Rice and vegetable growers hire contractors to spray small, wet fields that a tractor would rut and a knapsack crew covers slowly. These contractors need an unmanned, battery-driven, single-rotor crop-spraying helicopter. They work from a van, often alone, carry their own spares and mend machines in a shed between jobs. A machine must be ready within minutes of unloading. It is splashed with spray, rinsed daily and landed on rough banks. If the main pack fails in the air, the pilot must still be able to steer it down.

The contractors already own packs and chargers, so the aircraft must take their pack: 44.4 V, 14 Ah, 190 × 104 × 88 mm, 3.8 kg.

The maker is a small builder of unmanned aircraft. It cannot pay for hardened mould tools at this volume, and two fitters assemble every machine.

| Need | Target or limit |
|---|---|
| Yearly volume | 150 |
| Spray liquid | 17 litres |
| Time to spray a full load | at most 12 min |
| Flight on one pack, spraying one full load | 12 min |
| Continuous drive power | at most 6 kW |
| Mass with pack, tanks empty | at most 18 kg |
| Size in the van, length × width × height | 2.5 × 0.6 × 0.75 m |
| Swath from 1.5 m over the crop | at least 5 m |
| Level landing, fully loaded | 3 g without lasting bend |
| Main pack lost in flight | rotor controls and yaw stay alive |
| Build cost without pack | at most US$6,500 |

## Design

**What 17 litres asks of the rotor**

The mass budget is 14.3 kg with the pack. Summing the parts suggests nearer 15.8 kg, so I size everything for 32.8 kg at take-off, or 322 N of lift.

A two-bladed rotor of 2,230 mm sweeps 3.9 m². Ideal hover power is 322 N × 5.8 m/s = 1.9 kW. I estimate 24 N m at the mast in real hover. At 1,300 rpm that is 24 × 136 = 3.3 kW. With the tail and the losses, the pack gives about 4.3 kW, or 97 A.

**Ten to one in a narrow frame**

A 360 rpm/V motor turns at 13,000 rpm here, so the mast needs a reduction of ten. One belt stage from a 20-tooth pulley would need 200 teeth at 5 mm pitch, a wheel 318 mm across. One gear stage from an 18-tooth pinion of module 2 would need a 360 mm wheel. Both would stand far outside the hood, which is 156 mm wide.

Two stages do it: a belt from 20 to 60 teeth, then gears from 18 to 60. The mast gets 31 N m continuously and 40 N m at peak, against the 24 N m of hover. The wheel is acetal and runs in grease, so the frame needs no oil-tight case. Its peak tooth load is 40 / 0.06 = 667 N; tooth strength, life and heat have still to be worked out.

A one-way clutch sits in the large pulley. It carries 20.5 N m, against 40 / 3.33 = 12 N m plus the tail's share, 13.3 N m in all.

**Yaw that survives a dead pack**

A separate tail motor would be simpler, but it stops with the pack. A shaft with bevel gears would keep turning, at the price of two gear sets. I take a 9 mm toothed belt from the countershaft through the 40 mm tail tube, with a quarter twist. It leaves beyond the clutch, so the falling rotor keeps the tail turning at 4.5 times mast speed.

Hover needs 24 / 1.365 = 18 N of tail thrust. The discs pass about 50 mm apart in plan.

The servos run from a 7.4 V regulator. A separate 6.6 V battery takes over through a diode if that supply fails.

**Holding and steering the blades**

With overspeed a blade pulls 6 kN, and its grip brings that to about 6.5 kN. A thrust bearing good for 16 kN at rest takes it to a steel spindle through the hub. The M8 blade bolt is in double shear: 6,000 / (2 × 50) = 60 MPa. Its plain shank keeps thread out of the shear planes. The blades are bought as a matched carbon pair, because balance matters more here than making them.

Three servos at 120° lift and tilt the swashplate. At 13° of pitch a blade twists back with roughly 0.4 kg × (23 mm)² × (136/s)² × 0.22 = 0.9 N m. Through the 38 mm pitch arms and 18 mm servo arms, that is about 0.3 N m a servo, against 1.2 N m continuous. The tail uses the same servo, so the van carries one spare.

**Liquid that does not upset the balance**

One wide tank would be simpler to plumb. Two tanks of half the width have a quarter of the sideways free-surface effect, since that grows with width cubed. They sit side by side and reach 170 mm ahead of and behind the mast, so trim changes little as they empty. The pack lies in the nose and balances the tail.

The tanks are rotomoulded polyethylene, which needs only low-pressure tools. They hang in slings from the landing hoops. On the ground their weight goes straight down the legs and bypasses the drive frame.

**A boom that stops when told**

Five nozzles span 2,240 mm. At 2.3 bar, size 01 tips pass about 0.34 L/min each, or 1.7 L/min together; the pump can give 2.5. Liquid left in the 18 mm bore of the boom tubes would amount to 467 mL. A 6 mm liner holds 53 mL, so spraying stops sooner.

Each arm folds aft on an upright bolt and a spring pin latches it. The hose crosses the hinge in a loose loop behind the beam.

**A frame for 150 a year**

A cast gearcase would need patterns and then machining all over. Instead, two laser-cut 7075 plates, 2 mm thick, hold milled 6061 decks. Both shaft bores of a deck are cut in one piece, which fixes the 78 mm gear centres. Dowels locate the decks.

The cost aim also settles the hood: two thermoformed ASA halves, where injection moulding would need the tools we cannot buy. The electronics cowl and tail pod are printed in nylon. Grips, main hub and swashplate are turned and milled in 7075. The tail blades are routed from phenolic laminate.

The landing hoops are bent 16 × 2 mm tube, welded to skids and rungs, then aged. Clamps hold them to the frame, so no weld lies where they bend most. At 3 g each leg takes 241 N. Over 190 mm to the clamp that is 46 N m, and 46,000 / 275 = 167 MPa, against a yield of about 240.

The skids run 270 mm aft of the mast. Taking off pack and hood and folding arms and blades aft moves the balance back by about (1.39 + 0.14 + 0.37 + 0.39) kg m / 11.6 kg = 0.20 m, and by 0.22 m with the tanks off too. Skids of 200 mm would let the aircraft tip onto its tail guard; these keep about 50 mm in hand on level ground. They end just ahead of the middle nozzle's fan.

**Wires, assembly and service**

Supply leads for the autopilot and pump follow clips on the port plate, clear of the main pulley. Leads enter the cowl through rubber seals. The anti-spark plug is the main isolator. A self-adhesive wrap-on sleeve covers each of the pack's two leads from case to plug, because a lead chafed bare there could short the pack with nothing to cut the current. The sleeves stay on their pack, so every further pack needs its own pair.

The fitters stack decks, shafts, gears and both belts on the bench, then close the frame with the side plates. Rails, landing gear, tail, head, electronics, boom and tanks follow. Pack, hood and blades go on last. Hood, blades, tanks and pack come off without opening the frame.

**Check against the brief**

- Volume, 150 a year: met for tooling, as no part needs a hardened mould; the two fitters' hours per machine must be timed.
- Liquid, 17 litres: met, 8.5 in each tank.
- Spraying time: met by calculation, 17 / 1.7 = 10 min of the 12 allowed.
- Flight of 12 min: missed by estimate in hover. Only about 1.15 × 1.9 = 2.2 of the mast's 3.3 kW falls with weight; blade drag stays. Current falls from 97 A to about 55 A as the tanks empty and averages 75 A. Then 75 × 10 + 55 × 2 = 860 A min, or 14.3 of 14 Ah, with nothing allowed for climbing or an aged pack. The rotor must slow as the tanks empty, or the aircraft shed weight, and the sum be redone at spraying speed.
- Continuous power: met by estimate, 4.3 kW in loaded hover against 6 kW.
- Mass: 14.3 kg budgeted and 15.8 kg by the parts' sum. Both meet 18 kg; to be confirmed on the scale.
- Van size: met, about 2.19 × 0.47 × 0.66 m with arms folded and blades folded at flat pitch, within 2.5 × 0.6 × 0.75 m.
- Swath: to be tested. The 110° fans alone reach 2.24 + 2 × 1.5 × tan 55° = 6.5 m, but downwash will change that.
- Landing at 3 g: met by calculation for the hoops on level ground; a drop test must cover the rest.
- Pack lost in flight: provided for by the clutch, tail belt and second battery; to be tested.
- Cost: not costed; quotes and fitting hours must be summed against US$6,500. Laser-cut plates, formed hood, bought blades and the common servo serve it.
- Contractors' pack: fits the tray by size; the buyer must say whether its plug suits our socket.
- Ready within minutes: to be timed with one person.
- Spray and rinsing: not shown. The cowl is sealed and the servos are waterproof, but motor, speed controller, regulator, radio receiver and satellite puck need a specified sealing.

Some weak spots remain. Changing either belt means opening the frame. On a slope the folded aircraft can still tip onto its tail guard without its pack; there the pack goes in before the arms fold. Folded blades need a loose holder on the road, which isn't in the model yet. Nothing in the pack cuts a short circuit ahead of the plug. The slim tail braces may bow at peak torque, when the tube carries the tail alone; its strength and vibration must be calculated for that before release, or the braces thickened.

design.py (build123d, millimetres) builds the pieces and their assembly, and ends with product, the parts list, where each made piece names the folder of its shop programs. Its other words: bodies: what moves as one, the first standing still; joins: how the copies of a body hold; joints: a tree, each at 0 in the pose drawn; stops: copies that meet at the end of a range; loops: pins that close a linkage; couples: gears, screws, belts and cables; cables: drawn only; order: each copy with the way it comes from, and how far; show: about six seconds of the product at work; carries: the load of its use; yearly: how many are made in a year; spec: the ratings, loads, sizes and flows of such a product; drives: what moves each axis; tools: tool points with their payload; balances: it walks, flies, swims or balances. Part 1 of 5:

FILE: design.py
import functools
import math

from build123d import *


# +x is starboard, +y the nose; the mast stands at x = y = 0.
EX, EY, EZ = Vector(1, 0, 0), Vector(0, 1, 0), Vector(0, 0, 1)
BOTH = (-1, 1)  # port, starboard
STANDING = (Align.CENTER, Align.CENTER, Align.MIN)
PITCH = {2.5: 0.45, 3: 0.5, 4: 0.7, 5: 0.8, 6: 1.0, 8: 1.0, 10: 1.0}  # M8 and M10 are the fine threads of hose fittings and spindle
CLEAR = {3: 3.4, 4: 4.5, 5: 5.5}
LEAD_IN = 0.3
SQUEEZE = 0.08  # of plugs and grommets in their holes
SHEET = 2
DOWEL, DOWEL_TIGHT, DOWEL_FREE = (3, 8), 2.98, 3.02  # ISO 2338 m6, pressed into one piece and free in the other

# Landing gear
TRACK, GEAR_TUBE_D, HOOP_WALL, SKID_WALL, RUNG_D = 455, 16, 2, 1.5, 14
HOOP_Y, HOOP_Z, HOOP_BEND, SPLAY = 140, 355, 70, 10.5
SKID_Z, RUNG_Z = GEAR_TUBE_D / 2, 110
SKID_HEEL, SKID_KNEE, SKID_TOE, SKID_RISE, SKID_BEND = -270, 185, 70, 30, 50  # the heels hold the folded aircraft off its tail, and end ahead of the middle nozzle's fan
LEG_SHORT = 3  # a coped leg ends this far above the skid's axis
RUNG_SHORT = 4.5
HOOP_CLAMP_T, HOOP_CLAMP_HALF, HOOP_CLAMP_H, HOOP_CAP_HALF, HOOP_CAP_H, HOOP_NIP = 12, 24, 13, 17, 11, 0.5
HOOP_CAP_SCREWS, HOOP_CLAMP_SCREWS, HOOP_CLAMP_SCREW_RISE = 24, 38, 7

# Frame
FRAME_W = 70
PLATE_X, RAIL_X = FRAME_W / 2 + SHEET, FRAME_W / 2 + 2 * SHEET  # outer faces
DECK_T, LOWER_DECK_Z, UPPER_DECK_Z = 10, 356, 444
DECK_TOP = UPPER_DECK_Z + DECK_T
LOWER_DECK_SCREWS_Y, UPPER_DECK_SCREWS_Y = (12, -40, -90), (24, -90)
LOWER_DECK_DOWELS_Y, UPPER_DECK_DOWELS_Y, DECK_REAR = (20, -98), (31, -98), -104
DOWEL_FLOAT = 1  # a deck's front dowel places it; the rear one only levels it, in a slot with this much room fore and aft
SPACER_D, FRONT_SPACER, REAR_SPACER = 8, (172, 379), (-269, 348)
BLOCK_W, BLOCK_T, BLOCK_END_HOLES, BLOCK_FACE_HOLES = 22, 10, 13, 52
BATTERY, BATTERY_Y, BATTERY_PAD, BUMPER = (104, 190, 88), 365, (100, 140, 5), (80, 12, 2)  # the pack's place balances the aircraft on the mast
BATTERY_STRAPS_Y, TRAY_BLOCKS_Y = ([BATTERY_Y + side * reach for side in BOTH] for reach in (35, 78))
TRAY_Z, TRAY_L, TRAY_LIP, TRAY_BEND, TRAY_CORNER = 356, BATTERY[1] + 2 * BUMPER[2], 20, 2, 8
LEAD_SLEEVE = (8.2, 0.6)  # outside and wall, over the pack's 6 mm leads
UNIT_Y, UNIT_Z, UNIT_HOLES = 120, 466, (64, 32)  # speed controller and regulator
SOCKET_Y, SOCKET_Z, SOCKET_HOLES = 120, 408, 18
FUSE, FUSE_Y, FUSE_Z, FEED_HOLE, FOOT_HOLE = (28, 14, 14), 134, 378, (84, 386), 4

# Ball bearings: bore, outside, width, inner ring's outside
B6902, B6901, B6900, B688 = (15, 28, 7, 19.2), (12, 24, 6, 15.8), (10, 22, 6, 13.8), (8, 16, 5, 10.6)
B6801, B6806 = (12, 21, 5, 14.9), (30, 42, 7, 34)

# Main drive, 10 to 1: belt 20 to 60, then gears 18 to 60
MAST_D, MAST_WALL, COUNTER_D, SLIP, TIGHT = 15, 2.5, 12, 0.03, 0.01
MODULE, GEAR_TEETH, PINION_TEETH, BACKLASH = 2, 60, 18, 0.15
COUNTER_Y = -MODULE * (GEAR_TEETH + PINION_TEETH) / 2
GEAR_Z, GEAR_W, GEAR_WEB, GEAR_PILOT, GEAR_SCREW_CIRCLE = 368, 28, (12, 18), 26, 37  # the teeth run in synthetic grease
GEAR_BOLT_Z, GEAR_HUB_D, GEAR_HUB_FLATS, GEAR_HUB_FLATS_Z, FITTED_HOLE = 434, 28, 26, 427, 5.05
KEY, KEY_Z, KEYSEAT, KEYWAY = (4, 4, 18), 382, 2.5, 7.8  # DIN 6885 A
CLUTCH, CLUTCH_Z, ROLLER_PRELOAD = (16, 22, 26), 397, 0.02  # HFL1626 bears 20.5 N m, on an h5 raceway of 60 HRC; the drive's peak asks 13.3
HTD5, HTD3 = (5, 0.57, 3.3, 2.15, 0.48), (3, 0.38, 2, 1.2, 0.3)  # pitch, pitch line over the tips, groove width and depth, tip radius
MOTOR_TEETH, MAIN_TEETH, TAIL_DRIVE_TEETH, TAIL_TEETH = 20, 60, 30, 22
MAIN_BELT_Z, MAIN_BELT_W, MAIN_BELT_BACK, TAIL_BELT_W, TAIL_BELT_BACK, FLANGE_T = 411, 20, 1.7, 9, 1.2, 1.5
MOTOR_Y, MOTOR_D, MOTOR_H, MOTOR_SHAFT, MOTOR_SCREW_CIRCLE = 112, 63, 100, (8, 37), 30
MOTOR_PLATE_Z, MOTOR_PLATE_T, MOTOR_PLATE_SCREWS, MOTOR_TRAVEL = 429, 8, 40, 4
FLAT_DEPTH = 0.5

# Rod ends M3 and their pivots
BALL_D, BALL_W, EYE_D, EYE_W, EYE_SHOULDER, EYE_THREAD = 7, 9, 11, 3.4, 10, 12
JAM_NUT_T, ROD_START, ROD_TAP, TOMMY_D = 2.4, 14, 10.5, 2  # a rod starts this far from its ball, which leaves 1.6 of free thread to set it by
LINK_L, LINK_D, KNEE_LINK_L, KNEE_LINK_T = 72, 6, 34, 6
PIVOT_D, PIVOT_GRIP, PIVOT_PLAY = 4, 6, 0.1

# Servos, standard 40 x 20 with holes at 48 x 10
SERVO_CASE, SERVO_OUTPUT_X, SERVO_DEPTH, SERVO_LUG_T = (40, 20, 36), 10, 27, 2.5
SERVO_HOLES = [(SERVO_OUTPUT_X + i * 24, j * 5) for i in BOTH for j in BOTH]
SERVO_ARM, SERVO_ARM_FACE = 18, 16.5
SERVO_BALL = SERVO_ARM_FACE + BALL_W / 2
SERVO_AZIMUTHS, MOUNT_T, MOUNT_W, MOUNT_SCREWS = (-90, 30, 150), 8, 35, 28
TOP_BLOCK_Z = 517

# Swashplate
SWASH_Z, SWASH_DROP, SWASH_BALL_R, PITCH_ARM, FOLLOWER_BALL_R = 560, 12, 46, 38, 34
SERVO_Z, SERVO_R = SWASH_Z - SWASH_DROP - LINK_L, SWASH_BALL_R - SERVO_ARM
UNIBALL = (22, 26, 12, 9)  # ISO 12240 series E, size 15: sphere, outside, widths
SWASH_ARM_W, FOLLOWER_LUG_W, KEEPER_R, SWASH_BEARING_Z, SPIGOT_END = 8, 11, 23.2, -15.5, -18
CIRCLIP_GROOVE, CIRCLIP_T, CIRCLIP_WALL = (29, 0.8), 0.66, 2.2  # single-turn retaining ring for a 30 mm shaft
GUIDE_Y, GUIDE_T, GUIDE_SCREWS, GUIDE_PIN_D, GUIDE_PIN_FLATS, GUIDE_BALL_D = -68, 10, 36, 4, 5.5, 7

# Main rotor, clockwise from above; a blade lies along local +x and leads with -y
ROTOR_D, HUB_Z, ROTOR_AZIMUTH = 2230, 628, -105
HOVER_PITCH = math.degrees(math.asin((SWASH_Z + LINK_L - HUB_Z) / PITCH_ARM))
HUB_HALF, HUB_T, HUB_H, HUB_STEM_W, HUB_STEM_L, HUB_BORE = 34, 26, 28, 33, 43, 18
MAST_TOP, HUB_BOLT_Z = HUB_Z - 11, HUB_Z - 22
FOLLOWER_PIVOT, FOLLOWER_ARM = (12, -36), 36
SPINDLE_D, SPINDLE_BORE, SPINDLE_WASHER, DAMPER = 15, 7, (8.4, 19, 3), (21, 16)
THRUST, THRUST_X, THRUST_SHIM = (15, 28, 9, 2.8), 80, 1  # 51102 bears 16 kN at rest; blade and grip pull 4.9 kN
GRIP_X, GRIP_FLAT_X, GRIP_FORK_X, BLADE_BOLT_X, GRIP_END_X = 36, 80, 110, 140, 156
GRIP_D, GRIP_FLAT, GRIP_FORK_D, GRIP_SLOT, GRIP_FORK_FLATS, BLADE_BOLT_HOLE = 36, 16.5, 42, 28.4, 39, 8.05  # the slot clears the bearings' bore, so the jaws are solid
PITCH_ARM_T, PITCH_ARM_FOOT, PITCH_ARM_SCREWS_X, PITCH_ARM_DOWELS_X = 10, 7, (57, 67), (49, 75)
GRIP_OUTER_BEARING_X = THRUST_X + THRUST[2] + THRUST_SHIM
SPINDLE_HALF = GRIP_OUTER_BEARING_X + B6902[2]
BLADE_CHORD, BLADE_T, BLADE_LEAD, BLADE_ROOT_T, BLADE_NECK, BLADE_HEEL = 80, 10.4, 22, 16, 20, 8
BLADE_BUSH_D, BLADE_SPACER_D = 12, 28

# Tail boom
TUBE_D, TUBE_WALL, TUBE_Z, TUBE_FRONT, TAIL_Y = 40, 1, 430, -140, -1365
TUBE_END = TAIL_Y + 16
CLAMP_T, CLAMPS_Y, CLAMP_SCREW_Z, RING_D, SLIT, EAR_X, PINCH_DROP = 12, (-150, -262), 440, 48, 5, 8.5, 29
BRACE_COLLAR_Y, BRACE_LUG_X, BRACE_LUG_DROP, BRACE_D, BRACE_WALL = -975, 29, 8, 8, 1
GUARD_Y, GUARD_DROPS, GUARD_TIP = -1200, (PINCH_DROP, PINCH_DROP + 10), (-1392, 190)
POD_Y, POD_L, GPS_D, GPS_Z, AERIAL_Y, AERIAL_L = -1040, 80, 52, 459, -1014, 85
CASE_W, CASE_T, CASE_SCREWS, CASE_STAGGER, CHEEK_T = 46, 18, 33, 4, 7.5
CASE_Y = TUBE_END + CASE_T / 2
COAX_D, COAX_HOLE, COAX_R = 1.2, 2.5, RING_D / 2 + 1.5  # an aerial's lead leaves its socket sideways, at the foot
TIES_Y, LEAD_D = (-400, -650, -900), 2.5
CLIPS_Y, CLIP_Z, CLIP_LANES = (0, -70, -170), 432, (6, 11, 16)  # keep the supply leads off the main pulley

# Tail rotor, in the same hand as the main one: local +z is its thrust, to port
TAIL_ROTOR_D, TAIL_HUB_X, TAIL_AZIMUTH, TAIL_HUB_D = 400, 98, 37, 18
TAIL_SHAFT_D, TAIL_SHAFT_WALL = 10, 2  # it first whirls at twice the 5900 rpm that it runs at
TAIL_GRIP_X, TAIL_BALL_X, TAIL_FLAT_X, TAIL_FORK_X, TAIL_BOLT_X, TAIL_GRIP_END_X = 9.5, 18, 24, 38, 48, 56
TAIL_GRIP_D, TAIL_GRIP_FLAT, TAIL_FORK_D, TAIL_SLOT, TAIL_FORK_FLATS, TAIL_BOLT_HOLE = 21, 10, 25, 16.4, 23, 5.05
TAIL_THRUST, TAIL_THRUST_X, TAIL_THRUST_SHIM = (8, 16, 5, 1.5), 20.5, 0.5  # F8-16M bears 5 kN at rest; blade and grip pull 2 kN
TAIL_OUTER_BEARING_X = TAIL_THRUST_X + TAIL_THRUST[2] + TAIL_THRUST_SHIM
TAIL_CHORD, TAIL_BLADE_T, TAIL_LEAD, TAIL_ROOT_T, TAIL_NECK, TAIL_BUSH_D, TAIL_SPACER_D = 38, 4.6, 10, 6, 9, 7, 16
TAIL_ARM = TAIL_GRIP_FLAT + BALL_W / 2
PITCH_RING_X, YOKE_T, YOKE_BOSS, SLIDER_SHOULDER = 48, 9, 7.5, 14.6
BALL_PIN_D, BALL_PIN_DROP, BALL_PIN_SLOT, CRANK_W, CRANK_WEB = 6, 33, 0.8, 11, (15, 23)  # a pin over the shaft and one under it push the slider squarely
PITCH_RING_Z = TAIL_HUB_X - PITCH_RING_X
YOKE_Z = PITCH_RING_Z - B6801[2] / 2 - YOKE_BOSS - YOKE_T / 2
TAIL_PITCH = math.degrees(math.asin((YOKE_Z - KNEE_LINK_L) / TAIL_ARM))
TAIL_LINK_Y = TAIL_ARM * math.cos(math.radians(TAIL_PITCH))
CRANK_Z, PUSHROD_X, TAIL_SERVO_Y = 400, 18, -1060
PUSHROD_Z = CRANK_Z - PIVOT_GRIP - BALL_W / 2
PUSHROD_L = TAIL_SERVO_Y - CASE_Y
TAIL_PULLEY_SCREW_X = -14

# Canopy rows: y, half width, bottom, chine, top
CANOPY = [(-135, 78, 322, 394, 596), (40, 78, 318, 394, 594), (190, 78, 314, 392, 587), (275, 77, 312, 390, 562), (350, 75, 312, 388, 532),
          (430, 70, 315, 385, 501), (500, 61, 322, 382, 471), (560, 48, 334, 379, 438)]
CANOPY_NOSE, CANOPY_WALL, CANOPY_SKIRT, CANOPY_SEAM = 622, 1.4, 5, 0.2
CANOPY_CUT = [(215, 620, 0), (192, 572, 40), (150, 528, 90), (50, 508, 200), (-118, 499, 18), (-120, 414, 12), (178, 405, 60), (256, 378, 45), (275, 290, 0), (-160, 290, 0), (-160, 620, 0)]
VENT_D, VENTS = 15, [(243, 437), (128, 442), (71, 445), (14, 447), (112, 487), (52, 489)]
CROWN_HOLE, CROWN_HOLE_D = (215, 552), 10
POSTS, POST_END_X, POST_SPIGOT, GROMMET = [(186, 440), (-50, UPPER_DECK_Z + DECK_T / 2)], 74, 5, (6, 10, 15)

# Electronics cowl
COWL_FRONT, COWL_KNEE, COWL_REAR, COWL_TOP, COWL_PEAK, COWL_WALL, COWL_SCREW_X = -82, -185, -282, 507, 556, 1.5, 29
SHELF_TOP = DECK_TOP + SHEET
BOARD, BOARD_CORNER, BOARD_Y, BOARD_HOLES, STANDOFF_H = (44, 64, 1.6), 2, -238, (35, 55), 10
AUTOPILOT, AUTOPILOT_Y, PAD_T, BACKUP = (40, 56, 16), -160, 3, (44, 56, 24)
SWITCH, SWITCH_Y, SWITCH_PINS = (20, 28, 8), -172, 4  # on the backup battery's side, where a magnet works it through the cowl
POWER_PORT_X, POWER_PINS, SIGNAL_PORTS_X = -11, 7.2, (2, 6, 10, 14)  # an XT60 and four servo sockets at each end
GASKET, GASKET_GAP, SEAL_T, SEAL_SQUEEZE = (3, 1.5), 1, 3, 0.6
SIDE_NOTCH, SIDE_NOTCH_Y, REAR_NOTCH, NOTCH_Z = (36, 13), -104, (32, 17), SHELF_TOP + 7
FEED_D, BRANCH_D, FEED_Y, PORT_LEADS_Y, STARBOARD_LEADS_Y, PUMP_LEAD_X, LEVEL_LEAD_X = 3.5, 3, (-116, -110), (-103, -96), (-104, -114), 10, 2.5

# Tanks, filled to 8.5 litres each, that lean on each other; side outline y, z, corner radius
TANK_X, TANK_TOP, TANK_BOTTOM, TANK_HALF_L, TANK_EDGE, TANK_WALL = (0, 153), 339, 128, 170, 28, 2.2
TANK = [(TANK_HALF_L, TANK_TOP, 30), (TANK_HALF_L, 192, 45), (20, TANK_BOTTOM, 90), (-70, TANK_BOTTOM, 200), (-TANK_HALF_L, 142, 34), (-TANK_HALF_L, TANK_TOP, 30)]
FILLER, FILLER_D, NECK_D, NECK_FOOT, NECK_TOP = (98, -8), 50, 60, 340.5, 360  # S60 x 6 canister thread
OUTLET, OUTLET_D, SUCTION_Z = (98, -30), 14, 110
COCK_D, COCK_TOP, COCK_Z = 9, -8, SUCTION_Z - TANK_BOTTOM
COCK_FOOT = COCK_Z - 6
LEVEL, LEVEL_D, LEVEL_PAD, LEVEL_BOSS = (88, 170), 16, 28, 1.5
STRAP_X, STRAP_W, STRAP_T, BUCKLE_Z, FLANK = 60, 20, 1.2, 235, 40
TANK_WAIST = [(167, 322, 0), (167, 194, 42), (19, 131, 87), (-70, 131, 197), (-167, 145, 31), (-167, 322, 0)]  # the floor of the strap's groove
SADDLES_X, SADDLE_W, SADDLE_T, SADDLE_SEAT = (44, 96), 16, 10, 334  # rubber feet on the hoops, in pockets of the tank
PUMP_BLOCK_Y, PUMP_Z, PUMP_PORTS_Y = -236, 346, (-184, -202)
HOSE_D, HOSE_BORE, BARB_L, CLIP_W = 8, 6, 12, 5

# Spray boom
BOOM_SPAN, BOOM_Z, BOOM_TUBE_D, BOOM_TUBE_WALL, MID_NOZZLE_X = 2240, 291, 20, 1, 540
BEAM_Y, BEAM_L, BEAM_H, BEAM_DEPTH, BEAM_LIGHTENING_D = -252, 342, 30, 26, 13
ROOT_W, ROOT_L, ROOT_SOCKET, ROOT_PORT_X, FOLD_X, FOLD_HOLE = 24, 52, 18, 24, 145, 5.1
FRICTION_D, SPRING_WASHER, FERRULE = 22, (5.3, 11, 1.2), (24, 1.9, 14)
LATCH_AFT, LATCH_GAP, LATCH_PIN_D, LATCH_HOLE, LATCH_DEPTH, LATCH_LIFT = 5, 0.2, 5, 8, 5, 6.5  # the pin drops into the spread arm, and beside the flat of the folded one
LATCH_X = (ROOT_W + LATCH_PIN_D) / 2 + LATCH_GAP
HOSE_LOOP_SIDE, HOSE_LOOP_END = (65, -340), (110, -434)  # slack for the fold, aft of the beam
LINER_D, LINER_BORE, LINER_SOCKET = 8, 6, 5  # a narrow pipe inside the boom runs full, so the spray stops with the pump
BOOM_Y = BEAM_Y - SHEET - ROOT_W / 2 - 0.1
TEE_D, TEE_HALF, TEE_SOCKET, TEE_FLAT, TEE_SCREW_X, GLUE_GAP = 32, 22, 14, 14.5, 11, 0.1
NOZZLE_THREAD, NOZZLE_TAP, NOZZLE_DRILL, NOZZLE_WAY = 6, 7.5, 9, 5
MANIFOLD_H, MANIFOLD_W, MANIFOLD_PORTS, MANIFOLD_FLANGE = 25, 30, 48, 6


# ---------------------------------------------------------------- helpers

def at(point, z=EZ, x=None):
    """A place whose z axis points along z."""
    return Location(Plane(Vector(point), z_dir=z) if x is None else Plane(Vector(point), x_dir=x, z_dir=z))


def spot(place, x=0, y=0, z=0):
    return (place * Pos(x, y, z)).position


def toward(place, way=EZ):
    return spot(place, *way) - place.position


def hole(point, way, d, depth):
    with Locations(at(point, way)):
        Cylinder(d / 2, depth, align=STANDING, mode=Mode.SUBTRACT)


def tapped(point, way, m, depth):
    """A blind thread, drilled three pitches deeper."""
    hole(point, way, m, depth)
    hole(point, way, m - PITCH[m], depth + 3 * PITCH[m])


def seat(point, way, d, depth):
    """A bore with its lead-in."""
    hole(point, way, d, depth)
    with Locations(at(point, way)):
        Cone(d / 2 + LEAD_IN, d / 2, LEAD_IN, align=STANDING, mode=Mode.SUBTRACT)


def peg(point, way, d, length):
    with Locations(at(point, way)):
        Cylinder(d / 2, length, align=STANDING)


def brick(x, y, z, mode=Mode.ADD):
    with Locations((sum(x) / 2, sum(y) / 2, sum(z) / 2)):
        Box(abs(x[1] - x[0]), abs(y[1] - y[0]), abs(z[1] - z[0]), mode=mode)


def figure(corners, mode=Mode.ADD):
    """A polygon in the open sketch; a third number rounds that corner."""
    with BuildSketch(mode=Mode.PRIVATE) as shape:
        Polygon(*[c[:2] for c in corners], align=None)
        for c in corners:
            if len(c) > 2 and c[2]:
                fillet(shape.vertices().sort_by_distance((c[0], c[1], 0))[0], c[2])
    add(shape.sketch, mode=mode)


def steps(start, *lengths, bore=False, edge=LEAD_IN):
    """(diameter, z) along a turned face from (diameter, end) or (diameter, end diameter, end), outer corners chamfered."""
    way, points, z = (-1 if bore else 1), [], start
    for k, (d0, *rest) in enumerate(lengths):
        d1, end = (d0, *rest)[-2:]
        first = k == 0 or way * (d0 - lengths[k - 1][-2]) > 2 * edge
        last = k == len(lengths) - 1 or way * (d1 - lengths[k + 1][0]) > 2 * edge
        points += [(d0 - 2 * way * edge, z), (d0, z + edge)] if first and edge and d0 else [(d0, z)]
        points += [(d1, end - edge), (d1 - 2 * way * edge, end)] if last and edge and d1 else [(d1, end)]
        z = end
    return [p for k, p in enumerate(points) if k == 0 or p != points[k - 1]]


def mouths(start, *lengths):
    """A stepped bore with a lead-in at each end."""
    (first, z0), *middle, (last, z1) = steps(start, *lengths, bore=True, edge=0)
    return [(first + 2 * LEAD_IN, z0), (first, z0 + LEAD_IN), *middle, (last, z1 - LEAD_IN), (last + 2 * LEAD_IN, z1)]


def half_section(outside, bore=(), along="Z"):
    """The sketch that is revolved into a turned piece."""
    loop = [*outside, *(reversed(bore) if bore else [(0, outside[-1][1]), (0, outside[0][1])])]
    with BuildSketch(Plane.XZ) as half:
        Polygon(*[(d / 2, z) if along == "Z" else (z, d / 2) for d, z in loop], align=None)
    return half.sketch


def turned(outside, bore=()):
    with BuildPart() as part:
        revolve(half_section(outside, bore), Axis.Z)
    return part.part


def ring(bore, outside, length, edge=0):
    return turned(steps(0, (outside, length), edge=edge), steps(0, (bore, length), bore=True, edge=edge))


def involute_outline(teeth):
    """Spur teeth of 20 degrees, one of them on +x."""
    angle, pitch = math.radians(20), MODULE * teeth / 2
    base, root, tip = pitch * math.cos(angle), pitch - 1.25 * MODULE, pitch + MODULE
    roll = lambda r: math.tan(a := math.acos(min(base / r, 1))) - a
    half = lambda r: (math.pi * MODULE / 2 - BACKLASH) / (2 * pitch) + roll(pitch) - roll(r)
    polar = lambda r, a: (r * math.cos(a), r * math.sin(a))
    radii = [root + (tip - root) * k / 6 for k in range(7)]
    with BuildSketch() as wheel:
        with BuildLine():
            for k in range(teeth):
                mid, step = 2 * math.pi * k / teeth, 2 * math.pi / teeth
                for side in BOTH:
                    Spline(*[polar(r, mid + side * half(r)) for r in radii])
                ThreePointArc(polar(tip, mid - half(tip)), polar(tip, mid), polar(tip, mid + half(tip)))
                ThreePointArc(polar(root, mid + half(root)), polar(root, mid + step / 2), polar(root, mid + step - half(root)))
        make_face()
    return wheel.sketch


def pulley_d(teeth, belt):
    return round(teeth * belt[0] / math.pi - 2 * belt[1], 2)


def groove_circle(teeth, belt):
    return pulley_d(teeth, belt) - 2 * belt[3] + belt[2]


def belt_grooves(teeth, belt, z):
    """Round-bottomed grooves whose mouths flare through the tip radii."""
    with BuildSketch() as wheel:
        Circle(pulley_d(teeth, belt) / 2)
        with PolarLocations(groove_circle(teeth, belt) / 2, teeth):
            Circle(belt[2] / 2, mode=Mode.SUBTRACT)
        fillet(wheel.vertices(), belt[4])
    with BuildSketch(Plane.XY.offset(z)) as grooves:
        Circle(pulley_d(teeth, belt) / 2 + 1)
        add(wheel.sketch, mode=Mode.SUBTRACT)
    return grooves.sketch


def tube_along(path, d, wall):
    with BuildSketch(Plane(path @ 0, z_dir=path % 0)) as section:
        Circle(d / 2)
        Circle(d / 2 - wall, mode=Mode.SUBTRACT)
    with BuildPart() as part:
        sweep(section.sketch, path)
    return part.part


def bent_line(points, radius):
    with BuildLine() as line:
        FilletPolyline(*points, radius=radius)
    return line.wire()


# ---------------------------------------------------------------- standard parts

@functools.cache
def cap_screw(m, length):
    head, key = {3: (5.5, 2.5), 4: (7, 3), 5: (8.5, 4), 8: (13, 6)}[m]
    with BuildPart() as part:
        revolve(half_section([(0.76 * m, -length), (m, 0.12 * m - length), (m, 0), (head, 0), (head, 0.9 * m), (head - 0.2 * m, m)]), Axis.Z)
        with BuildSketch(Plane.XY.offset(m)):
            RegularPolygon(key / 2, 6, major_radius=False)
        extrude(amount=-0.55 * m, mode=Mode.SUBTRACT)
    return part.part


@functools.cache
def button_screw(m, length):
    head, high = 1.9 * m, 0.55 * m
    with BuildPart() as part:
        revolve(half_section([(0.76 * m, -length), (m, 0.12 * m - length), (m, 0), (head, 0), (head, 0.15 * high), (0.9 * head, 0.4 * high), (0.42 * head, high)]), Axis.Z)
        with BuildSketch(Plane.XY.offset(high)):
            RegularPolygon(0.31 * m, 6, major_radius=False)
        extrude(amount=-0.6 * high, mode=Mode.SUBTRACT)
    return part.part


def thumb_screw(m, length):
    with BuildPart() as part:
        revolve(half_section([(0.76 * m, -length), (m, 0.12 * m - length), (m, 0), (4 * m, 0), (4 * m, 0.75 * m), (4 * m - 1, 0.875 * m)]), Axis.Z)
        with BuildSketch():
            with PolarLocations(2 * m + 0.2, 24):
                Circle(0.6)
        extrude(amount=m, mode=Mode.SUBTRACT)
    return part.part


@functools.cache
def set_screw(m, length):
    with BuildPart() as part:
        revolve(half_section([(0.76 * m, -length), (m, 0.12 * m - length), (m, 0)]), Axis.Z)
        with BuildSketch():
            RegularPolygon(m / 4, 6, major_radius=False)
        extrude(amount=-0.39 * length, mode=Mode.SUBTRACT)
    return part.part


@functools.cache
def lock_nut(m):
    flats, body, high = {3: (5.5, 2.4, 4), 4: (7, 3.2, 5), 5: (8, 4.7, 6.2), 8: (13, 6.8, 9.2)}[m]
    with BuildPart() as part:
        with BuildSketch():
            RegularPolygon(flats / 2, 6, major_radius=False)
        extrude(amount=body)
        with Locations((0, 0, body)):
            Cone(0.47 * flats, 0.4 * flats, high - body, align=STANDING)
        hole((0, 0, 0), EZ, m, high)
    return part.part


def make_tapping_screw():
    with BuildPart() as part:
        revolve(half_section([(0.6, -9.5), (2.9, -7.2), (2.9, 0), (5.5, 0), (5.5, 1.4), (3.6, 2.4)]), Axis.Z)
        brick((-1.4, 1.4), (-0.35, 0.35), (1.1, 3), Mode.SUBTRACT)
        brick((-0.35, 0.35), (-1.4, 1.4), (1.1, 3), Mode.SUBTRACT)
    return part.part


def make_jam_nut():
    with BuildPart() as part:
        with BuildSketch():
            RegularPolygon(2.75, 6, major_radius=False)
            Circle(3 / 2, mode=Mode.SUBTRACT)
        extrude(amount=JAM_NUT_T)
    return part.part


def make_dowel():
    return turned(steps(0, DOWEL))


def make_latch_body():
    """Press-in spring plunger; z = 0 is the flange's outer face."""
    return turned([(LATCH_HOLE + SQUEEZE, -SHEET), (LATCH_HOLE + SQUEEZE, 0), (10, 0), (10, 12)], [(LATCH_PIN_D + 0.05, -SHEET), (LATCH_PIN_D + 0.05, 12)])


def make_latch_pin():
    tip = (ROOT_W - BEAM_H) / 2 - LATCH_DEPTH
    return turned([(LATCH_PIN_D - 1, tip), (LATCH_PIN_D, tip + 0.8), (LATCH_PIN_D, 12), (9, 12), (9, 15), (13, 17), (13, 20), (11, 21)])


def make_pivot_screw():
    """Shoulder screw 4 x 6, M3; the origin lies where its shoulder seats."""
    grip = PIVOT_GRIP + PIVOT_PLAY
    with BuildPart() as part:
        revolve(half_section([(2.3, -5), (3, -4.6), (3, 0), (PIVOT_D - 0.04, 0), (PIVOT_D - 0.04, grip), (7, grip), (7, grip + 2.7), (6.4, grip + 3)]), Axis.Z)
        with BuildSketch(Plane.XY.offset(grip + 3)):
            RegularPolygon(1, 6, major_radius=False)
        extrude(amount=-2, mode=Mode.SUBTRACT)
    return part.part


@functools.cache
def inner_ring(size):
    return turned(steps(0, (size[3], size[2]), edge=0), steps(0, (size[0], size[2]), bore=True, edge=0.2))


@functools.cache
def outer_ring(size):
    return turned(steps(0, (size[1], size[2])), steps(0, (size[3] + 0.5, size[2]), bore=True, edge=0))


def thrust_cage(size):
    """Housing washer, cage and balls of a thrust bearing."""
    return ring(size[0] + 0.2, size[1] - 0.04, size[2] - size[3])


def thrust_washer(size):
    return ring(size[0] + 0.02, size[1] - 0.2, size[3])


def make_rod_end_eye():
    """The ball's axis is z, the shank points along +x."""
    with BuildPart() as part:
        Cylinder(EYE_D / 2, EYE_W)
        revolve(half_section([(3, 4.5), (3, 6), (5.5, EYE_SHOULDER - 1.5), (5.5, EYE_SHOULDER), (3, EYE_SHOULDER), (3, EYE_SHOULDER + EYE_THREAD)], along="X"), Axis.X)
        Sphere(BALL_D / 2 + 0.02, mode=Mode.SUBTRACT)
    return part.part


def make_rod_end_ball():
    with BuildPart() as part:
        Sphere(BALL_D / 2)
        Cylinder(2, BALL_W)
        Cylinder(1.55, BALL_W, mode=Mode.SUBTRACT)
    return part.part


def make_ball_pin():
    """6 mm link ball on an M3 stud; the origin is the ball's centre."""
    with BuildPart() as part:
        Sphere(BALL_PIN_D / 2 - 0.02)
        peg((0, 0, 0), EZ, 3, 14)
        with BuildSketch(Plane.XY.offset(6)):
            RegularPolygon(2.5, 6, major_radius=False)
        extrude(amount=3)
    return part.part


def make_uniball():
    with BuildPart() as part:
        Sphere(UNIBALL[0] / 2)
        Box(30, 30, UNIBALL[2], mode=Mode.INTERSECT)
        Cylinder(MAST_D / 2 + 0.03, UNIBALL[2], mode=Mode.SUBTRACT)  # E10
    return part.part


def make_uniball_race():
    with BuildPart() as part:
        revolve(half_section(steps(-UNIBALL[3] / 2, (UNIBALL[1], UNIBALL[3] / 2))), Axis.Z)
        Sphere(UNIBALL[0] / 2 + 0.02, mode=Mode.SUBTRACT)
    return part.part


def make_guide_ball():
    with BuildPart() as part:
        Sphere(GUIDE_BALL_D / 2)
        Box(10, 10, 5, mode=Mode.INTERSECT)
        Cylinder(GUIDE_PIN_D / 2 + 0.025, 5, mode=Mode.SUBTRACT)
    return part.part


def make_circlip():
    bore = CIRCLIP_GROOVE[0] / 2
    with BuildPart() as part:
        with BuildSketch():
            Circle(bore + CIRCLIP_WALL)
            Circle(bore, mode=Mode.SUBTRACT)
            with Locations((0, bore)):
                Rectangle(2, 8, mode=Mode.SUBTRACT)
        extrude(amount=CIRCLIP_T)
    return part.part


def make_key():
    with BuildPart() as part:
        with BuildSketch(Plane.YZ):
            SlotOverall(KEY[2], KEY[0], rotation=90)
        extrude(amount=KEY[1])
    return part.part


def make_motor_stator():
    """The mounting face lies on z = 0."""
    with BuildPart() as part:
        revolve(half_section([(46, 0), (MOTOR_D, 7), (MOTOR_D, 14), (52, 14), (52, MOTOR_H - 12)], [(MOTOR_SHAFT[0] + 0.06, 0), (MOTOR_SHAFT[0] + 0.06, MOTOR_H - 12)]), Axis.Z)
        for place in MOTOR_HOLES:
            hole(place, EZ, 4, 8)
        brick((8, 36), (-9, 9), (4, 13))  # lead outlet
    return part.part


def make_motor_rotor():
    with BuildPart() as part:
        revolve(half_section([(MOTOR_D, 14.5), (MOTOR_D, MOTOR_H - 7), (MOTOR_D - 10, MOTOR_H - 1), (20, MOTOR_H)]), Axis.Z)
        hole((0, 0, 14), EZ, 53, MOTOR_H - 25.5)
        with BuildSketch(Plane.XY.offset(MOTOR_H)):
            with PolarLocations(18, 6):
                Circle(6)
        extrude(amount=-12, mode=Mode.SUBTRACT)
        revolve(half_section(steps(-MOTOR_SHAFT[1], (MOTOR_SHAFT[0], MOTOR_H - 2))), Axis.Z)
        brick((MOTOR_SHAFT[0] / 2 - FLAT_DEPTH, 5), (-5, 5), (-MOTOR_SHAFT[1], -14), Mode.SUBTRACT)
    return part.part


def make_servo_case():
    """The lugs' underside lies on z = 0, the output on the z axis."""
    with BuildPart() as part:
        with BuildSketch(Plane.XY.offset(-SERVO_DEPTH)):
            with Locations((SERVO_OUTPUT_X, 0)):
                RectangleRounded(*SERVO_CASE[:2], 2)
        extrude(amount=SERVO_CASE[2])
        with BuildSketch():
            with Locations((SERVO_OUTPUT_X, 0)):
                RectangleRounded(55, 18, 2)
            with Locations(*SERVO_HOLES):
                Circle(CLEAR[3] / 2, mode=Mode.SUBTRACT)
        extrude(amount=SERVO_LUG_T)
        peg((0, 0, 0), EZ, 13, 10.5)
        hole((0, 0, 0), EZ, 6.06, 11)
    return part.part


def make_servo_output():
    """Output shaft with its aluminium arm, which points along -y."""
    with BuildPart() as part:
        with BuildSketch(Plane.XY.offset(SERVO_ARM_FACE)):
            Circle(6)
            with Locations((0, -SERVO_ARM / 2)):
                SlotCenterToCenter(SERVO_ARM, 7, rotation=90)
        extrude(amount=-5)
        peg((0, 0, 0.05), EZ, 6, SERVO_ARM_FACE + 1.5)
        hole((0, -SERVO_ARM, SERVO_ARM_FACE), -EZ, 3, 5)
    return part.part


def finned_unit(high):
    """Speed controller or regulator: its base lies on z = 0, its length along x."""
    with BuildPart() as part:
        with BuildSketch():
            RectangleRounded(84, 44, 4)
        extrude(amount=high)
        with BuildSketch(Plane.XY.offset(high)):
            with GridLocations(0, 5, 1, 7):
                Rectangle(72, 2.6)
        extrude(amount=-5, mode=Mode.SUBTRACT)
        for x, y in UNIT_PATTERN:
            hole((x, y, 0), EZ, 3, 6)
    return part.part


def make_battery():
    with BuildPart() as part:
        Box(*BATTERY, align=STANDING)
        fillet(part.edges().filter_by(Axis.Y), 5)
    return part.part


def make_battery_socket():
    """Keyed anti-spark socket: its base lies on z = 0, its mouth toward +x."""
    with BuildPart() as part:
        brick((-14, 14), (-12, 12), (0, 16))
        with BuildSketch(Plane.YZ.offset(14)):
            figure(PLUG_KEY)
        extrude(amount=-10, mode=Mode.SUBTRACT)
        for side in BOTH:
            hole((side * SOCKET_HOLES / 2, 0, 0), EZ, 3, 4.6)
    return part.part


def make_battery_plug():
    with BuildPart() as part:
        brick((14, 30), (-12, 12), (3, 17))
        with BuildSketch(Plane.YZ.offset(14)):
            figure(PLUG_KEY)
            offset(amount=SQUEEZE / 4, kind=Kind.INTERSECTION)
        extrude(amount=-10)
    return part.part


def make_lead_sleeve():
    """Wraps one of the pack's leads from case to plug; z = 0 is the lead's height."""
    return tube_along(bent_line(PACK_LEAD, 35), *LEAD_SLEEVE)


def rounded_box(size, radius):
    with BuildPart() as part:
        with BuildSketch():
            RectangleRounded(size[0], size[1], radius)
        extrude(amount=size[2])
    return part.part


def make_autopilot():
    with BuildPart() as part:
        add(rounded_box(AUTOPILOT, 4))
        chamfer(part.edges().group_by(Axis.Z)[-1], 1.5)
        for end in BOTH:  # rows of keyed sockets
            with BuildSketch(Plane.XZ.offset(end * AUTOPILOT[1] / 2)):
                with Locations((POWER_PORT_X, 8)):
                    RectangleRounded(15.6, 8.2, 1.5)
                with Locations(*[(x, 8) for x in SIGNAL_PORTS_X]):
                    Rectangle(2.8, 8.2)
            extrude(amount=-end * 3, mode=Mode.SUBTRACT)
    return part.part


def make_gps():
    with BuildPart() as part:
        Cylinder(GPS_D / 2, 11, align=STANDING)
        fillet(part.edges().group_by(Axis.Z)[-1], 6)
    return part.part


def make_main_belt():
    """The corded back of the belt, about the countershaft; the teeth are left out."""
    with BuildPart() as part:
        for back, mode in ((MAIN_BELT_BACK, Mode.ADD), (0, Mode.SUBTRACT)):
            big, small, span = pulley_d(MAIN_TEETH, HTD5) / 2 + back, pulley_d(MOTOR_TEETH, HTD5) / 2 + back, MOTOR_Y - COUNTER_Y
            sin = (big - small) / span
            cos = math.sqrt(1 - sin * sin)
            with BuildSketch():
                with BuildLine():
                    rear = ThreePointArc((-big * cos, big * sin), (0, -big), (big * cos, big * sin))
                    front = ThreePointArc((small * cos, span + small * sin), (0, span + small), (-small * cos, span + small * sin))
                    Line(rear @ 1, front @ 0)
                    Line(front @ 1, rear @ 0)
                make_face()
            extrude(amount=MAIN_BELT_W / 2, both=True, mode=mode)
    return part.part


def make_tail_belt():
    """The corded back of the belt, with its quarter twist; the starboard run becomes the lower one."""
    front, rear = (pulley_d(teeth, HTD3) / 2 + TAIL_BELT_BACK / 2 for teeth in (TAIL_DRIVE_TEETH, TAIL_TEETH))
    span = TAIL_Y - COUNTER_Y

    def section(side, t):
        turn = math.pi / 2 * t
        plane = Plane((side * front * (1 - t), span * t, -side * rear * t), x_dir=(math.cos(turn), 0, -math.sin(turn)), z_dir=EY)
        return plane * Rectangle(TAIL_BELT_BACK, TAIL_BELT_W)

    runs = [[section(side, k / 8) for k in range(9)] for side in BOTH]
    with BuildPart() as part:
        revolve(runs[1][0], Axis.Z, 180)
        for run in runs:
            loft(run)
        revolve(runs[0][-1], Axis((0, span, 0), EX), 180)
    return part.part


def strap_round(corners, plane):
    """A band that lies on the given outline."""
    with BuildSketch(plane) as band:
        figure(corners)
        inside = band.sketch_local
        offset(amount=STRAP_T)
        add(inside, mode=Mode.SUBTRACT)
    with BuildPart() as part:
        extrude(band.sketch, STRAP_W / 2, both=True)
    return part.part


def make_tank_strap():
    """A sling with a sewn eye round each hoop."""
    r = GEAR_TUBE_D / 2
    eye = Vector(HOOP_Y, HOOP_Z) + Vector(r, 0).rotate(Axis.Z, 29)
    with BuildSketch(Plane.YZ) as band:
        figure([(eye.X, eye.Y), *TANK_WAIST, (-eye.X, eye.Y)])
        inside = band.sketch_local
        offset(amount=STRAP_T)
        add(inside, mode=Mode.SUBTRACT)
        with Locations((0, HOOP_Z)):
            Rectangle(2 * eye.X, 4 * r, mode=Mode.SUBTRACT)
            with GridLocations(2 * HOOP_Y, 0, 2, 1):
                Circle(r + STRAP_T + 0.1)
                Circle(r, mode=Mode.SUBTRACT)
    with BuildPart() as part:
        extrude(band.sketch, STRAP_W / 2, both=True)
    return part.part


def make_strap_buckle():
    """Cam buckle; z = 0 lies on the webbing, which runs along y."""
    with BuildPart() as part:
        brick((-STRAP_W / 2, STRAP_W / 2), (-18, 18), (0, 3))
        with BuildSketch(Plane.XY.offset(2.5)):
            RectangleRounded(STRAP_W + 6, 38, 3)
        extrude(amount=7)
        brick((-STRAP_W / 2, STRAP_W / 2), (-15, 15), (4, 10), Mode.SUBTRACT)
        with BuildSketch(Plane.YZ):  # thumb lever
            figure([(-12, 4), (-2, 4), (13, 9), (13, 11), (-12, 9.5, 2)])
        extrude(amount=STRAP_W / 2 - 0.5, both=True)
    return part.part


def make_battery_strap():
    half, top, foot = BATTERY[0] / 2, TRAY_Z + SHEET + BATTERY_PAD[2] + BATTERY[2], 336
    return strap_round([(half, top, 5), (half, TRAY_Z), (RAIL_X, foot), (-RAIL_X, foot), (-half, TRAY_Z), (-half, top, 5)], Plane.XZ)


def make_cable_tie():
    """Holds three leads on top of the tail tube."""
    with BuildPart() as part:
        for grow, mode in ((1, Mode.ADD), (0, Mode.SUBTRACT)):
            with BuildSketch():
                Circle(TUBE_D / 2 + grow)
                with Locations((0, TUBE_D / 2)):
                    RectangleRounded(4 * LEAD_D + 2 * grow, 2 * LEAD_D + 1 + 2 * grow, 1.5 + grow)
            extrude(amount=1.8, both=True, mode=mode)
    return part.part


def push_in_foot():
    """Split, barbed stud for a hole in sheet whose face is z = 0."""
    revolve(half_section([(FOOT_HOLE - 1, -SHEET - 3), (FOOT_HOLE + 0.8, -SHEET - 0.4), (FOOT_HOLE + 0.8, -SHEET), (FOOT_HOLE - 0.1, -SHEET), (FOOT_HOLE - 0.1, 0)]), Axis.Z)
    brick((-0.7, 0.7), (-FOOT_HOLE, FOOT_HOLE), (-SHEET - 3, 0), Mode.SUBTRACT)


def make_cable_clip():
    """Its foot lies on z = 0; three leads pass along x."""
    with BuildPart() as part:
        brick((-7, 7), (-6, 6), (0, 2))
        brick((-2.5, 2.5), (-3.5, 3.5), (0, CLIP_LANES[-1] + 3.5))
        push_in_foot()
        for lane in CLIP_LANES:
            hole((-2.5, 0, lane), EX, 3.8, 5)
    return part.part


def make_fuse_holder():
    """Its foot lies on z = 0, its length along x."""
    with BuildPart() as part:
        add(rounded_box(FUSE, 2))
        chamfer(part.edges().group_by(Axis.Z)[-1], 1)
        push_in_foot()
    return part.part


def make_hose_clip():
    with BuildPart() as part:
        Cylinder(HOSE_D / 2 + 0.6, CLIP_W)
        brick((0, HOSE_D / 2 + 3), (-2, 2), (-CLIP_W / 2, CLIP_W / 2))  # ear
        Cylinder(HOSE_D / 2, CLIP_W, mode=Mode.SUBTRACT)
    return part.part


def make_filler_neck():
    """Spin-welded into the tank; z = 0 is its rim."""
    foot = NECK_FOOT - NECK_TOP
    return turned([(FILLER_D, foot - 4), (FILLER_D, foot), (NECK_D + 3, foot), (NECK_D + 3, foot + 2.5), (NECK_D, foot + 2.5), (NECK_D, 0)], [(FILLER_D - 4, foot - 4), (FILLER_D - 4, foot + 2), (54, foot + 5), (54, 0)])


def make_tank_cap():
    """Vented canister cap; z = 0 is the neck's rim."""
    with BuildPart() as part:
        revolve(half_section([(68, -16), (68, 2), (65, 3.5)]), Axis.Z)
        hole((0, 0, 0), -EZ, NECK_D, 16)
        with BuildSketch(Plane.XY.offset(-13)):
            with PolarLocations(35, 24):
                Circle(2)
        extrude(amount=17, mode=Mode.SUBTRACT)
        hole((0, 0, 0), EZ, 1.5, 4)  # vent
    return part.part


def barb(point, way, reach):
    """A hose tail that ends reach from the point."""
    peg(point, way, 9, reach - BARB_L)
    peg(point, way, HOSE_BORE, reach)


def make_tank_outlet():
    """Push-in angle cock with its grommet: z = 0 is the tank's underside, the hose leaves along +x."""
    with BuildPart() as part:
        revolve(half_section([(14, COCK_FOOT), (14, -4), (22, -4), (22, 0), (OUTLET_D + SQUEEZE, 0), (OUTLET_D + SQUEEZE, 4)]), Axis.Z)
        barb((0, 0, COCK_Z), EX, 22)
        hole((0, 0, COCK_FOOT), EZ, HOSE_BORE, 4 - COCK_FOOT)
        hole((0, 0, COCK_FOOT), EZ, COCK_D + 0.04, COCK_TOP - COCK_FOOT)
        hole((0, 0, COCK_Z), EX, 4.4, 22)
    return part.part


def make_cock_plug():
    """Open while its lever lies along the hose."""
    with BuildPart() as part:
        peg((0, 0, COCK_FOOT), EZ, COCK_D, COCK_TOP - COCK_FOOT)
        with BuildSketch(Plane.XY.offset(COCK_FOOT)):
            Circle(7)
            with Locations((-9, 0)):
                SlotCenterToCenter(18, 6)
        extrude(amount=-4)
        hole((0, 0, COCK_TOP), -EZ, 5, COCK_TOP - COCK_Z + 2.5)
        hole((0, 0, COCK_Z), EX, 4.4, COCK_D)
    return part.part


def make_level_switch():
    """Side-entry float switch; z = 0 is the tank's wall, and its grommet's lip springs out behind it."""
    lip = -TANK_WALL - 0.3
    with BuildPart() as part:
        revolve(half_section([(13, -50), (13, -8), (LEVEL_D - 1, -8), (LEVEL_D + 1.2, lip - 1), (LEVEL_D + 1.2, lip), (LEVEL_D + SQUEEZE, lip), (LEVEL_D + SQUEEZE, 0), (26, 0), (26, 4), (10, 4), (10, 16)]), Axis.Z)
        with BuildSketch(Plane.XY.offset(4)):
            RegularPolygon(10, 6, major_radius=False)
        extrude(amount=7)
    return part.part


def make_strainer():
    """Tee with a mesh bowl, and a drain cap under it."""
    with BuildPart() as part:
        revolve(half_section([(10, -27), (11, -26), (11, -20), (18, -20), (24, -17), (24, 8), (20, 10)]), Axis.Z)
        for way in (EX, -EX, -EY):
            barb((0, 0, 0), way, 28)
        for way in (EX, -EX, -EY):
            hole((0, 0, 0), way, 4.4, 28)
        hole((0, 0, -15), EZ, 16, 20)
    return part.part


def make_pump():
    """Diaphragm pump; the middle of its foot is the origin."""
    inlet, outlet = (y - PUMP_BLOCK_Y for y in PUMP_PORTS_Y)
    with BuildPart() as part:
        with BuildSketch():
            RectangleRounded(66, BLOCK_W, 4)
            with GridLocations(BLOCK_FACE_HOLES, 0, 2, 1):
                Circle(CLEAR[4] / 2, mode=Mode.SUBTRACT)
        extrude(amount=3)
        brick((-10, 10), (-10, 10), (3, 10))
        peg((0, -26, 24), EY, 36, 52)
        with BuildSketch(Plane.XZ.offset(-25)):
            with Locations((0, 24)):
                RectangleRounded(42, 42, 8)
        extrude(amount=-36)
        for y in (inlet, outlet):
            barb((0, y, 4), -EZ, 18)
            hole((0, y, 20), -EZ, 4.4, 34)
        hole((0, outlet - 3, 20), EY, 8, inlet - outlet + 6)  # valve chamber
    return part.part


def make_hose_tail():
    """M8 x 1; a union nut clamps the hose on its tail."""
    with BuildPart() as part:
        revolve(half_section([(8, -6), (8, 0), (10, 0), (10, 1), (HOSE_BORE, 1), (HOSE_BORE, 5 + BARB_L)], [(4.4, -6), (4.4, 5 + BARB_L)]), Axis.Z)
        with BuildSketch(Plane.XY.offset(1)):
            RegularPolygon(5, 6, major_radius=False)
            Circle(2.2, mode=Mode.SUBTRACT)
        extrude(amount=4 + BARB_L)
        with BuildSketch(Plane.XY.offset(5)):
            Circle(HOSE_D / 2)
            Circle(HOSE_BORE / 2, mode=Mode.SUBTRACT)
        extrude(amount=BARB_L, mode=Mode.SUBTRACT)
    return part.part


def make_nozzle_body():
    """M10 x 1, with the anti-drip diaphragm valve toward +x."""
    with BuildPart() as part:
        revolve(half_section([(16, -54), (16, -46), (19, -46), (19, 0), (10, 0), (10, NOZZLE_THREAD)]), Axis.Z)
        with Locations((0, 0, -32)):
            add(turned([(24, -9), (28, -6), (28, 14), (33, 14), (33, 29), (27, 34)]), rotation=(0, 90, 0))
        hole((0, 0, NOZZLE_THREAD), -EZ, NOZZLE_WAY, 54 + NOZZLE_THREAD)
    return part.part


def make_nozzle_tip():
    """Bayonet cap with a flat-fan tip; z = 0 is the body's lower end."""
    with BuildPart() as part:
        revolve(half_section([(7, -15), (10, -12), (10, -6), (22, -5), (22, 7)], [(1, -15), (1, -13), (5, -11), (5, 0), (16, 0), (16, 7)]), Axis.Z)
        for side in BOTH:
            brick((side * 10, side * 15), (-1.5, 1.5), (-4, 6))
    return part.part


def hose(*points):
    return tube_along(bent_line(points, 24) if len(points) > 2 else Wire([Edge.make_line(*points)]), HOSE_D, (HOSE_D - HOSE_BORE) / 2)


def make_skid_plug():
    ribs = GEAR_TUBE_D - 2 * SKID_WALL + SQUEEZE
    return turned([(ribs - 1, -10), (ribs, -9), (ribs, 0), (GEAR_TUBE_D, 0), (GEAR_TUBE_D, 5), (GEAR_TUBE_D - 5, 8)])


def make_grommet():
    """z = 0 lies on the post; the groove starts 2 above it."""
    bore, groove, flange = GROMMET
    return turned([(groove + 1, 0), (groove + 2.5, 2), (groove, 2), (groove, 3.6), (flange, 3.6), (flange, 5.5)], [(bore, 0), (bore, 5.5)])


# ---------------------------------------------------------------- landing gear and frame

MOTOR_HOLES = [Vector(MOTOR_SCREW_CIRCLE / 2, 0).rotate(Axis.Z, 45 + 90 * k) for k in range(4)]
UNIT_PATTERN = [(i * UNIT_HOLES[0] / 2, j * UNIT_HOLES[1] / 2) for i in BOTH for j in BOTH]
PLUG_KEY = [(-10, 6), (-10, 14), (7, 14), (10, 11), (10, 6)]
LEG = Vector(0, 0, 1).rotate(Axis.Y, -SPLAY)  # up the starboard leg


def leg_x(z):
    return TRACK / 2 + (z - SKID_Z) * LEG.X / LEG.Z


HOOP_LINE = [(side * leg_x(z), 0, z) for side, z in ((1, SKID_Z + LEG_SHORT), (1, HOOP_Z), (-1, HOOP_Z), (-1, SKID_Z + LEG_SHORT))]
SKID_LINE = [(0, SKID_HEEL, 0), (0, SKID_KNEE, 0), Vector(0, SKID_KNEE, 0) + Vector(0, SKID_TOE, 0).rotate(Axis.X, SKID_RISE)]

def make_hoop():
    with BuildPart() as part:
        add(tube_along(bent_line(HOOP_LINE, HOOP_BEND), GEAR_TUBE_D, HOOP_WALL))
        for side in BOTH:  # copes for the skids
            hole((side * TRACK / 2, -GEAR_TUBE_D, SKID_Z), EY, GEAR_TUBE_D, 2 * GEAR_TUBE_D)
    return part.part


def make_skid():
    return tube_along(bent_line(SKID_LINE, SKID_BEND), GEAR_TUBE_D, SKID_WALL)


def make_rung():
    with BuildPart() as part:
        peg((0, RUNG_SHORT - HOOP_Y, 0), EY, RUNG_D, 2 * (HOOP_Y - RUNG_SHORT))
        hole((0, -HOOP_Y, 0), EY, RUNG_D - 2 * SKID_WALL, 2 * HOOP_Y)
        for side in BOTH:  # copes for the legs
            hole((0, side * HOOP_Y, -RUNG_D), EZ, GEAR_TUBE_D, 2 * RUNG_D)
    return part.part


def make_hoop_clamp():
    """Lies on a hoop, whose axis is z; y is up."""
    with BuildPart() as part:
        with BuildSketch():
            figure([(-HOOP_CLAMP_HALF, HOOP_NIP, 1), (HOOP_CLAMP_HALF, HOOP_NIP, 1), (HOOP_CLAMP_HALF, HOOP_CLAMP_H, 3), (-HOOP_CLAMP_HALF, HOOP_CLAMP_H, 3)])
            Circle(GEAR_TUBE_D / 2, mode=Mode.SUBTRACT)
            with Locations((0, HOOP_CLAMP_SCREW_RISE)), GridLocations(HOOP_CLAMP_SCREWS, 0, 2, 1):
                Circle(4 / 2, mode=Mode.SUBTRACT)
        extrude(amount=HOOP_CLAMP_T / 2, both=True)
        for side in BOTH:
            hole((side * HOOP_CAP_SCREWS / 2, 0, 0), EY, 4, HOOP_CLAMP_H)
    return part.part


def make_hoop_cap():
    with BuildPart() as part:
        with BuildSketch():
            figure([(-HOOP_CAP_HALF, -HOOP_NIP, 1), (-HOOP_CAP_HALF, -HOOP_CAP_H, 1), (HOOP_CAP_HALF, -HOOP_CAP_H, 1), (HOOP_CAP_HALF, -HOOP_NIP, 1)])
            Circle(GEAR_TUBE_D / 2, mode=Mode.SUBTRACT)
        extrude(amount=HOOP_CLAMP_T / 2, both=True)
        for side in BOTH:
            hole((side * HOOP_CAP_SCREWS / 2, 0, 0), -EY, CLEAR[4], HOOP_CAP_H)
    return part.part


# Plates that stand along the aircraft are drawn flat: their x is the aircraft's y, their y its z.
BLOCK_SEATS = [*((y, TRAY_Z - BLOCK_T / 2, EZ) for y in TRAY_BLOCKS_Y), (PUMP_BLOCK_Y, PUMP_Z - BLOCK_T / 2, EZ), (BEAM_Y + BLOCK_T / 2, BOOM_Z, -EY)]
BLOCK_SCREWS = [(y + k * BLOCK_END_HOLES / 2 * face.Z, z + k * BLOCK_END_HOLES / 2 * face.Y) for y, z, face in BLOCK_SEATS for k in BOTH]
RAIL_SCREWS = [(y, LOWER_DECK_Z + DECK_T / 2) for y in LOWER_DECK_SCREWS_Y]
FRAME_SCREWS = [*((y, UPPER_DECK_Z + DECK_T / 2) for y in UPPER_DECK_SCREWS_Y), *((y, CLAMP_SCREW_Z) for y in CLAMPS_Y)]
TENSION_SCREWS = [(MOTOR_Y + k * MOTOR_PLATE_SCREWS / 2, MOTOR_PLATE_Z + MOTOR_PLATE_T / 2) for k in BOTH]
HOOP_SCREWS = [(side * HOOP_Y + k * HOOP_CLAMP_SCREWS / 2, HOOP_Z + HOOP_CLAMP_SCREW_RISE) for side in BOTH for k in BOTH]
DECK_DOWELS = [*((y, LOWER_DECK_Z + DECK_T / 2) for y in LOWER_DECK_DOWELS_Y), *((y, UPPER_DECK_Z + DECK_T / 2) for y in UPPER_DECK_DOWELS_Y)]
FRONT_DOWELS, REAR_DOWELS = DECK_DOWELS[::2], DECK_DOWELS[1::2]
DECK_DOWEL_DEPTH, DOWEL_DEPTH, WINDOW_SILL, RAIL_NOSE = DOWEL[1] - SHEET + 1, DOWEL[1] / 2 + 1, GEAR_Z - 1.5, TRAY_BLOCKS_Y[1] + 12


def make_rail():
    """Stands on the hoops' clamps; carries the battery in front, pump and spray beam behind."""
    with BuildPart() as part:
        with BuildSketch():
            figure([(RAIL_NOSE, TRAY_Z, 2), (230, TRAY_Z, 20), (184, 388, 10), (118, 388, 20), (76, WINDOW_SILL, 20), (-76, WINDOW_SILL, 20), (-118, 388, 20), (-168, 388, 20), (-246, 358, 20),
                    (-279, 358, 5), (-279, 339, 5), (BEAM_Y, 322, 10), (BEAM_Y, 277, 2), (-234, 277, 5), (-216, 326, 15), (-184, 337, 10), (-172, 352, 8), (-124, 352, 8), (-112, 344, 8),
                    (112, 344, 8), (124, 352, 8), (172, 352, 8), (188, 336, 8), (RAIL_NOSE - 40, 336, 30), (RAIL_NOSE, 344, 3)])
            with Locations(*[(side * HOOP_Y, HOOP_Z - 5) for side in BOTH]):
                SlotCenterToCenter(10, GEAR_TUBE_D + 2, rotation=90, mode=Mode.SUBTRACT)
            with Locations(*RAIL_SCREWS, *HOOP_SCREWS):
                Circle(CLEAR[4] / 2, mode=Mode.SUBTRACT)
            with Locations(*BLOCK_SCREWS, FRONT_SPACER, REAR_SPACER):
                Circle(CLEAR[3] / 2, mode=Mode.SUBTRACT)
            with Locations((FUSE_Y, FUSE_Z)):
                Circle(FOOT_HOLE / 2, mode=Mode.SUBTRACT)
            with Locations((BATTERY_Y, 346)), GridLocations(30, 0, 4, 1):
                SlotOverall(18, 7, mode=Mode.SUBTRACT)
            with Locations((-186, 362), (-208, 354), (-234, 320), (103, 364), (-103, 364), (200, 355)):
                Circle(7, mode=Mode.SUBTRACT)
        extrude(amount=SHEET)
    return part.part
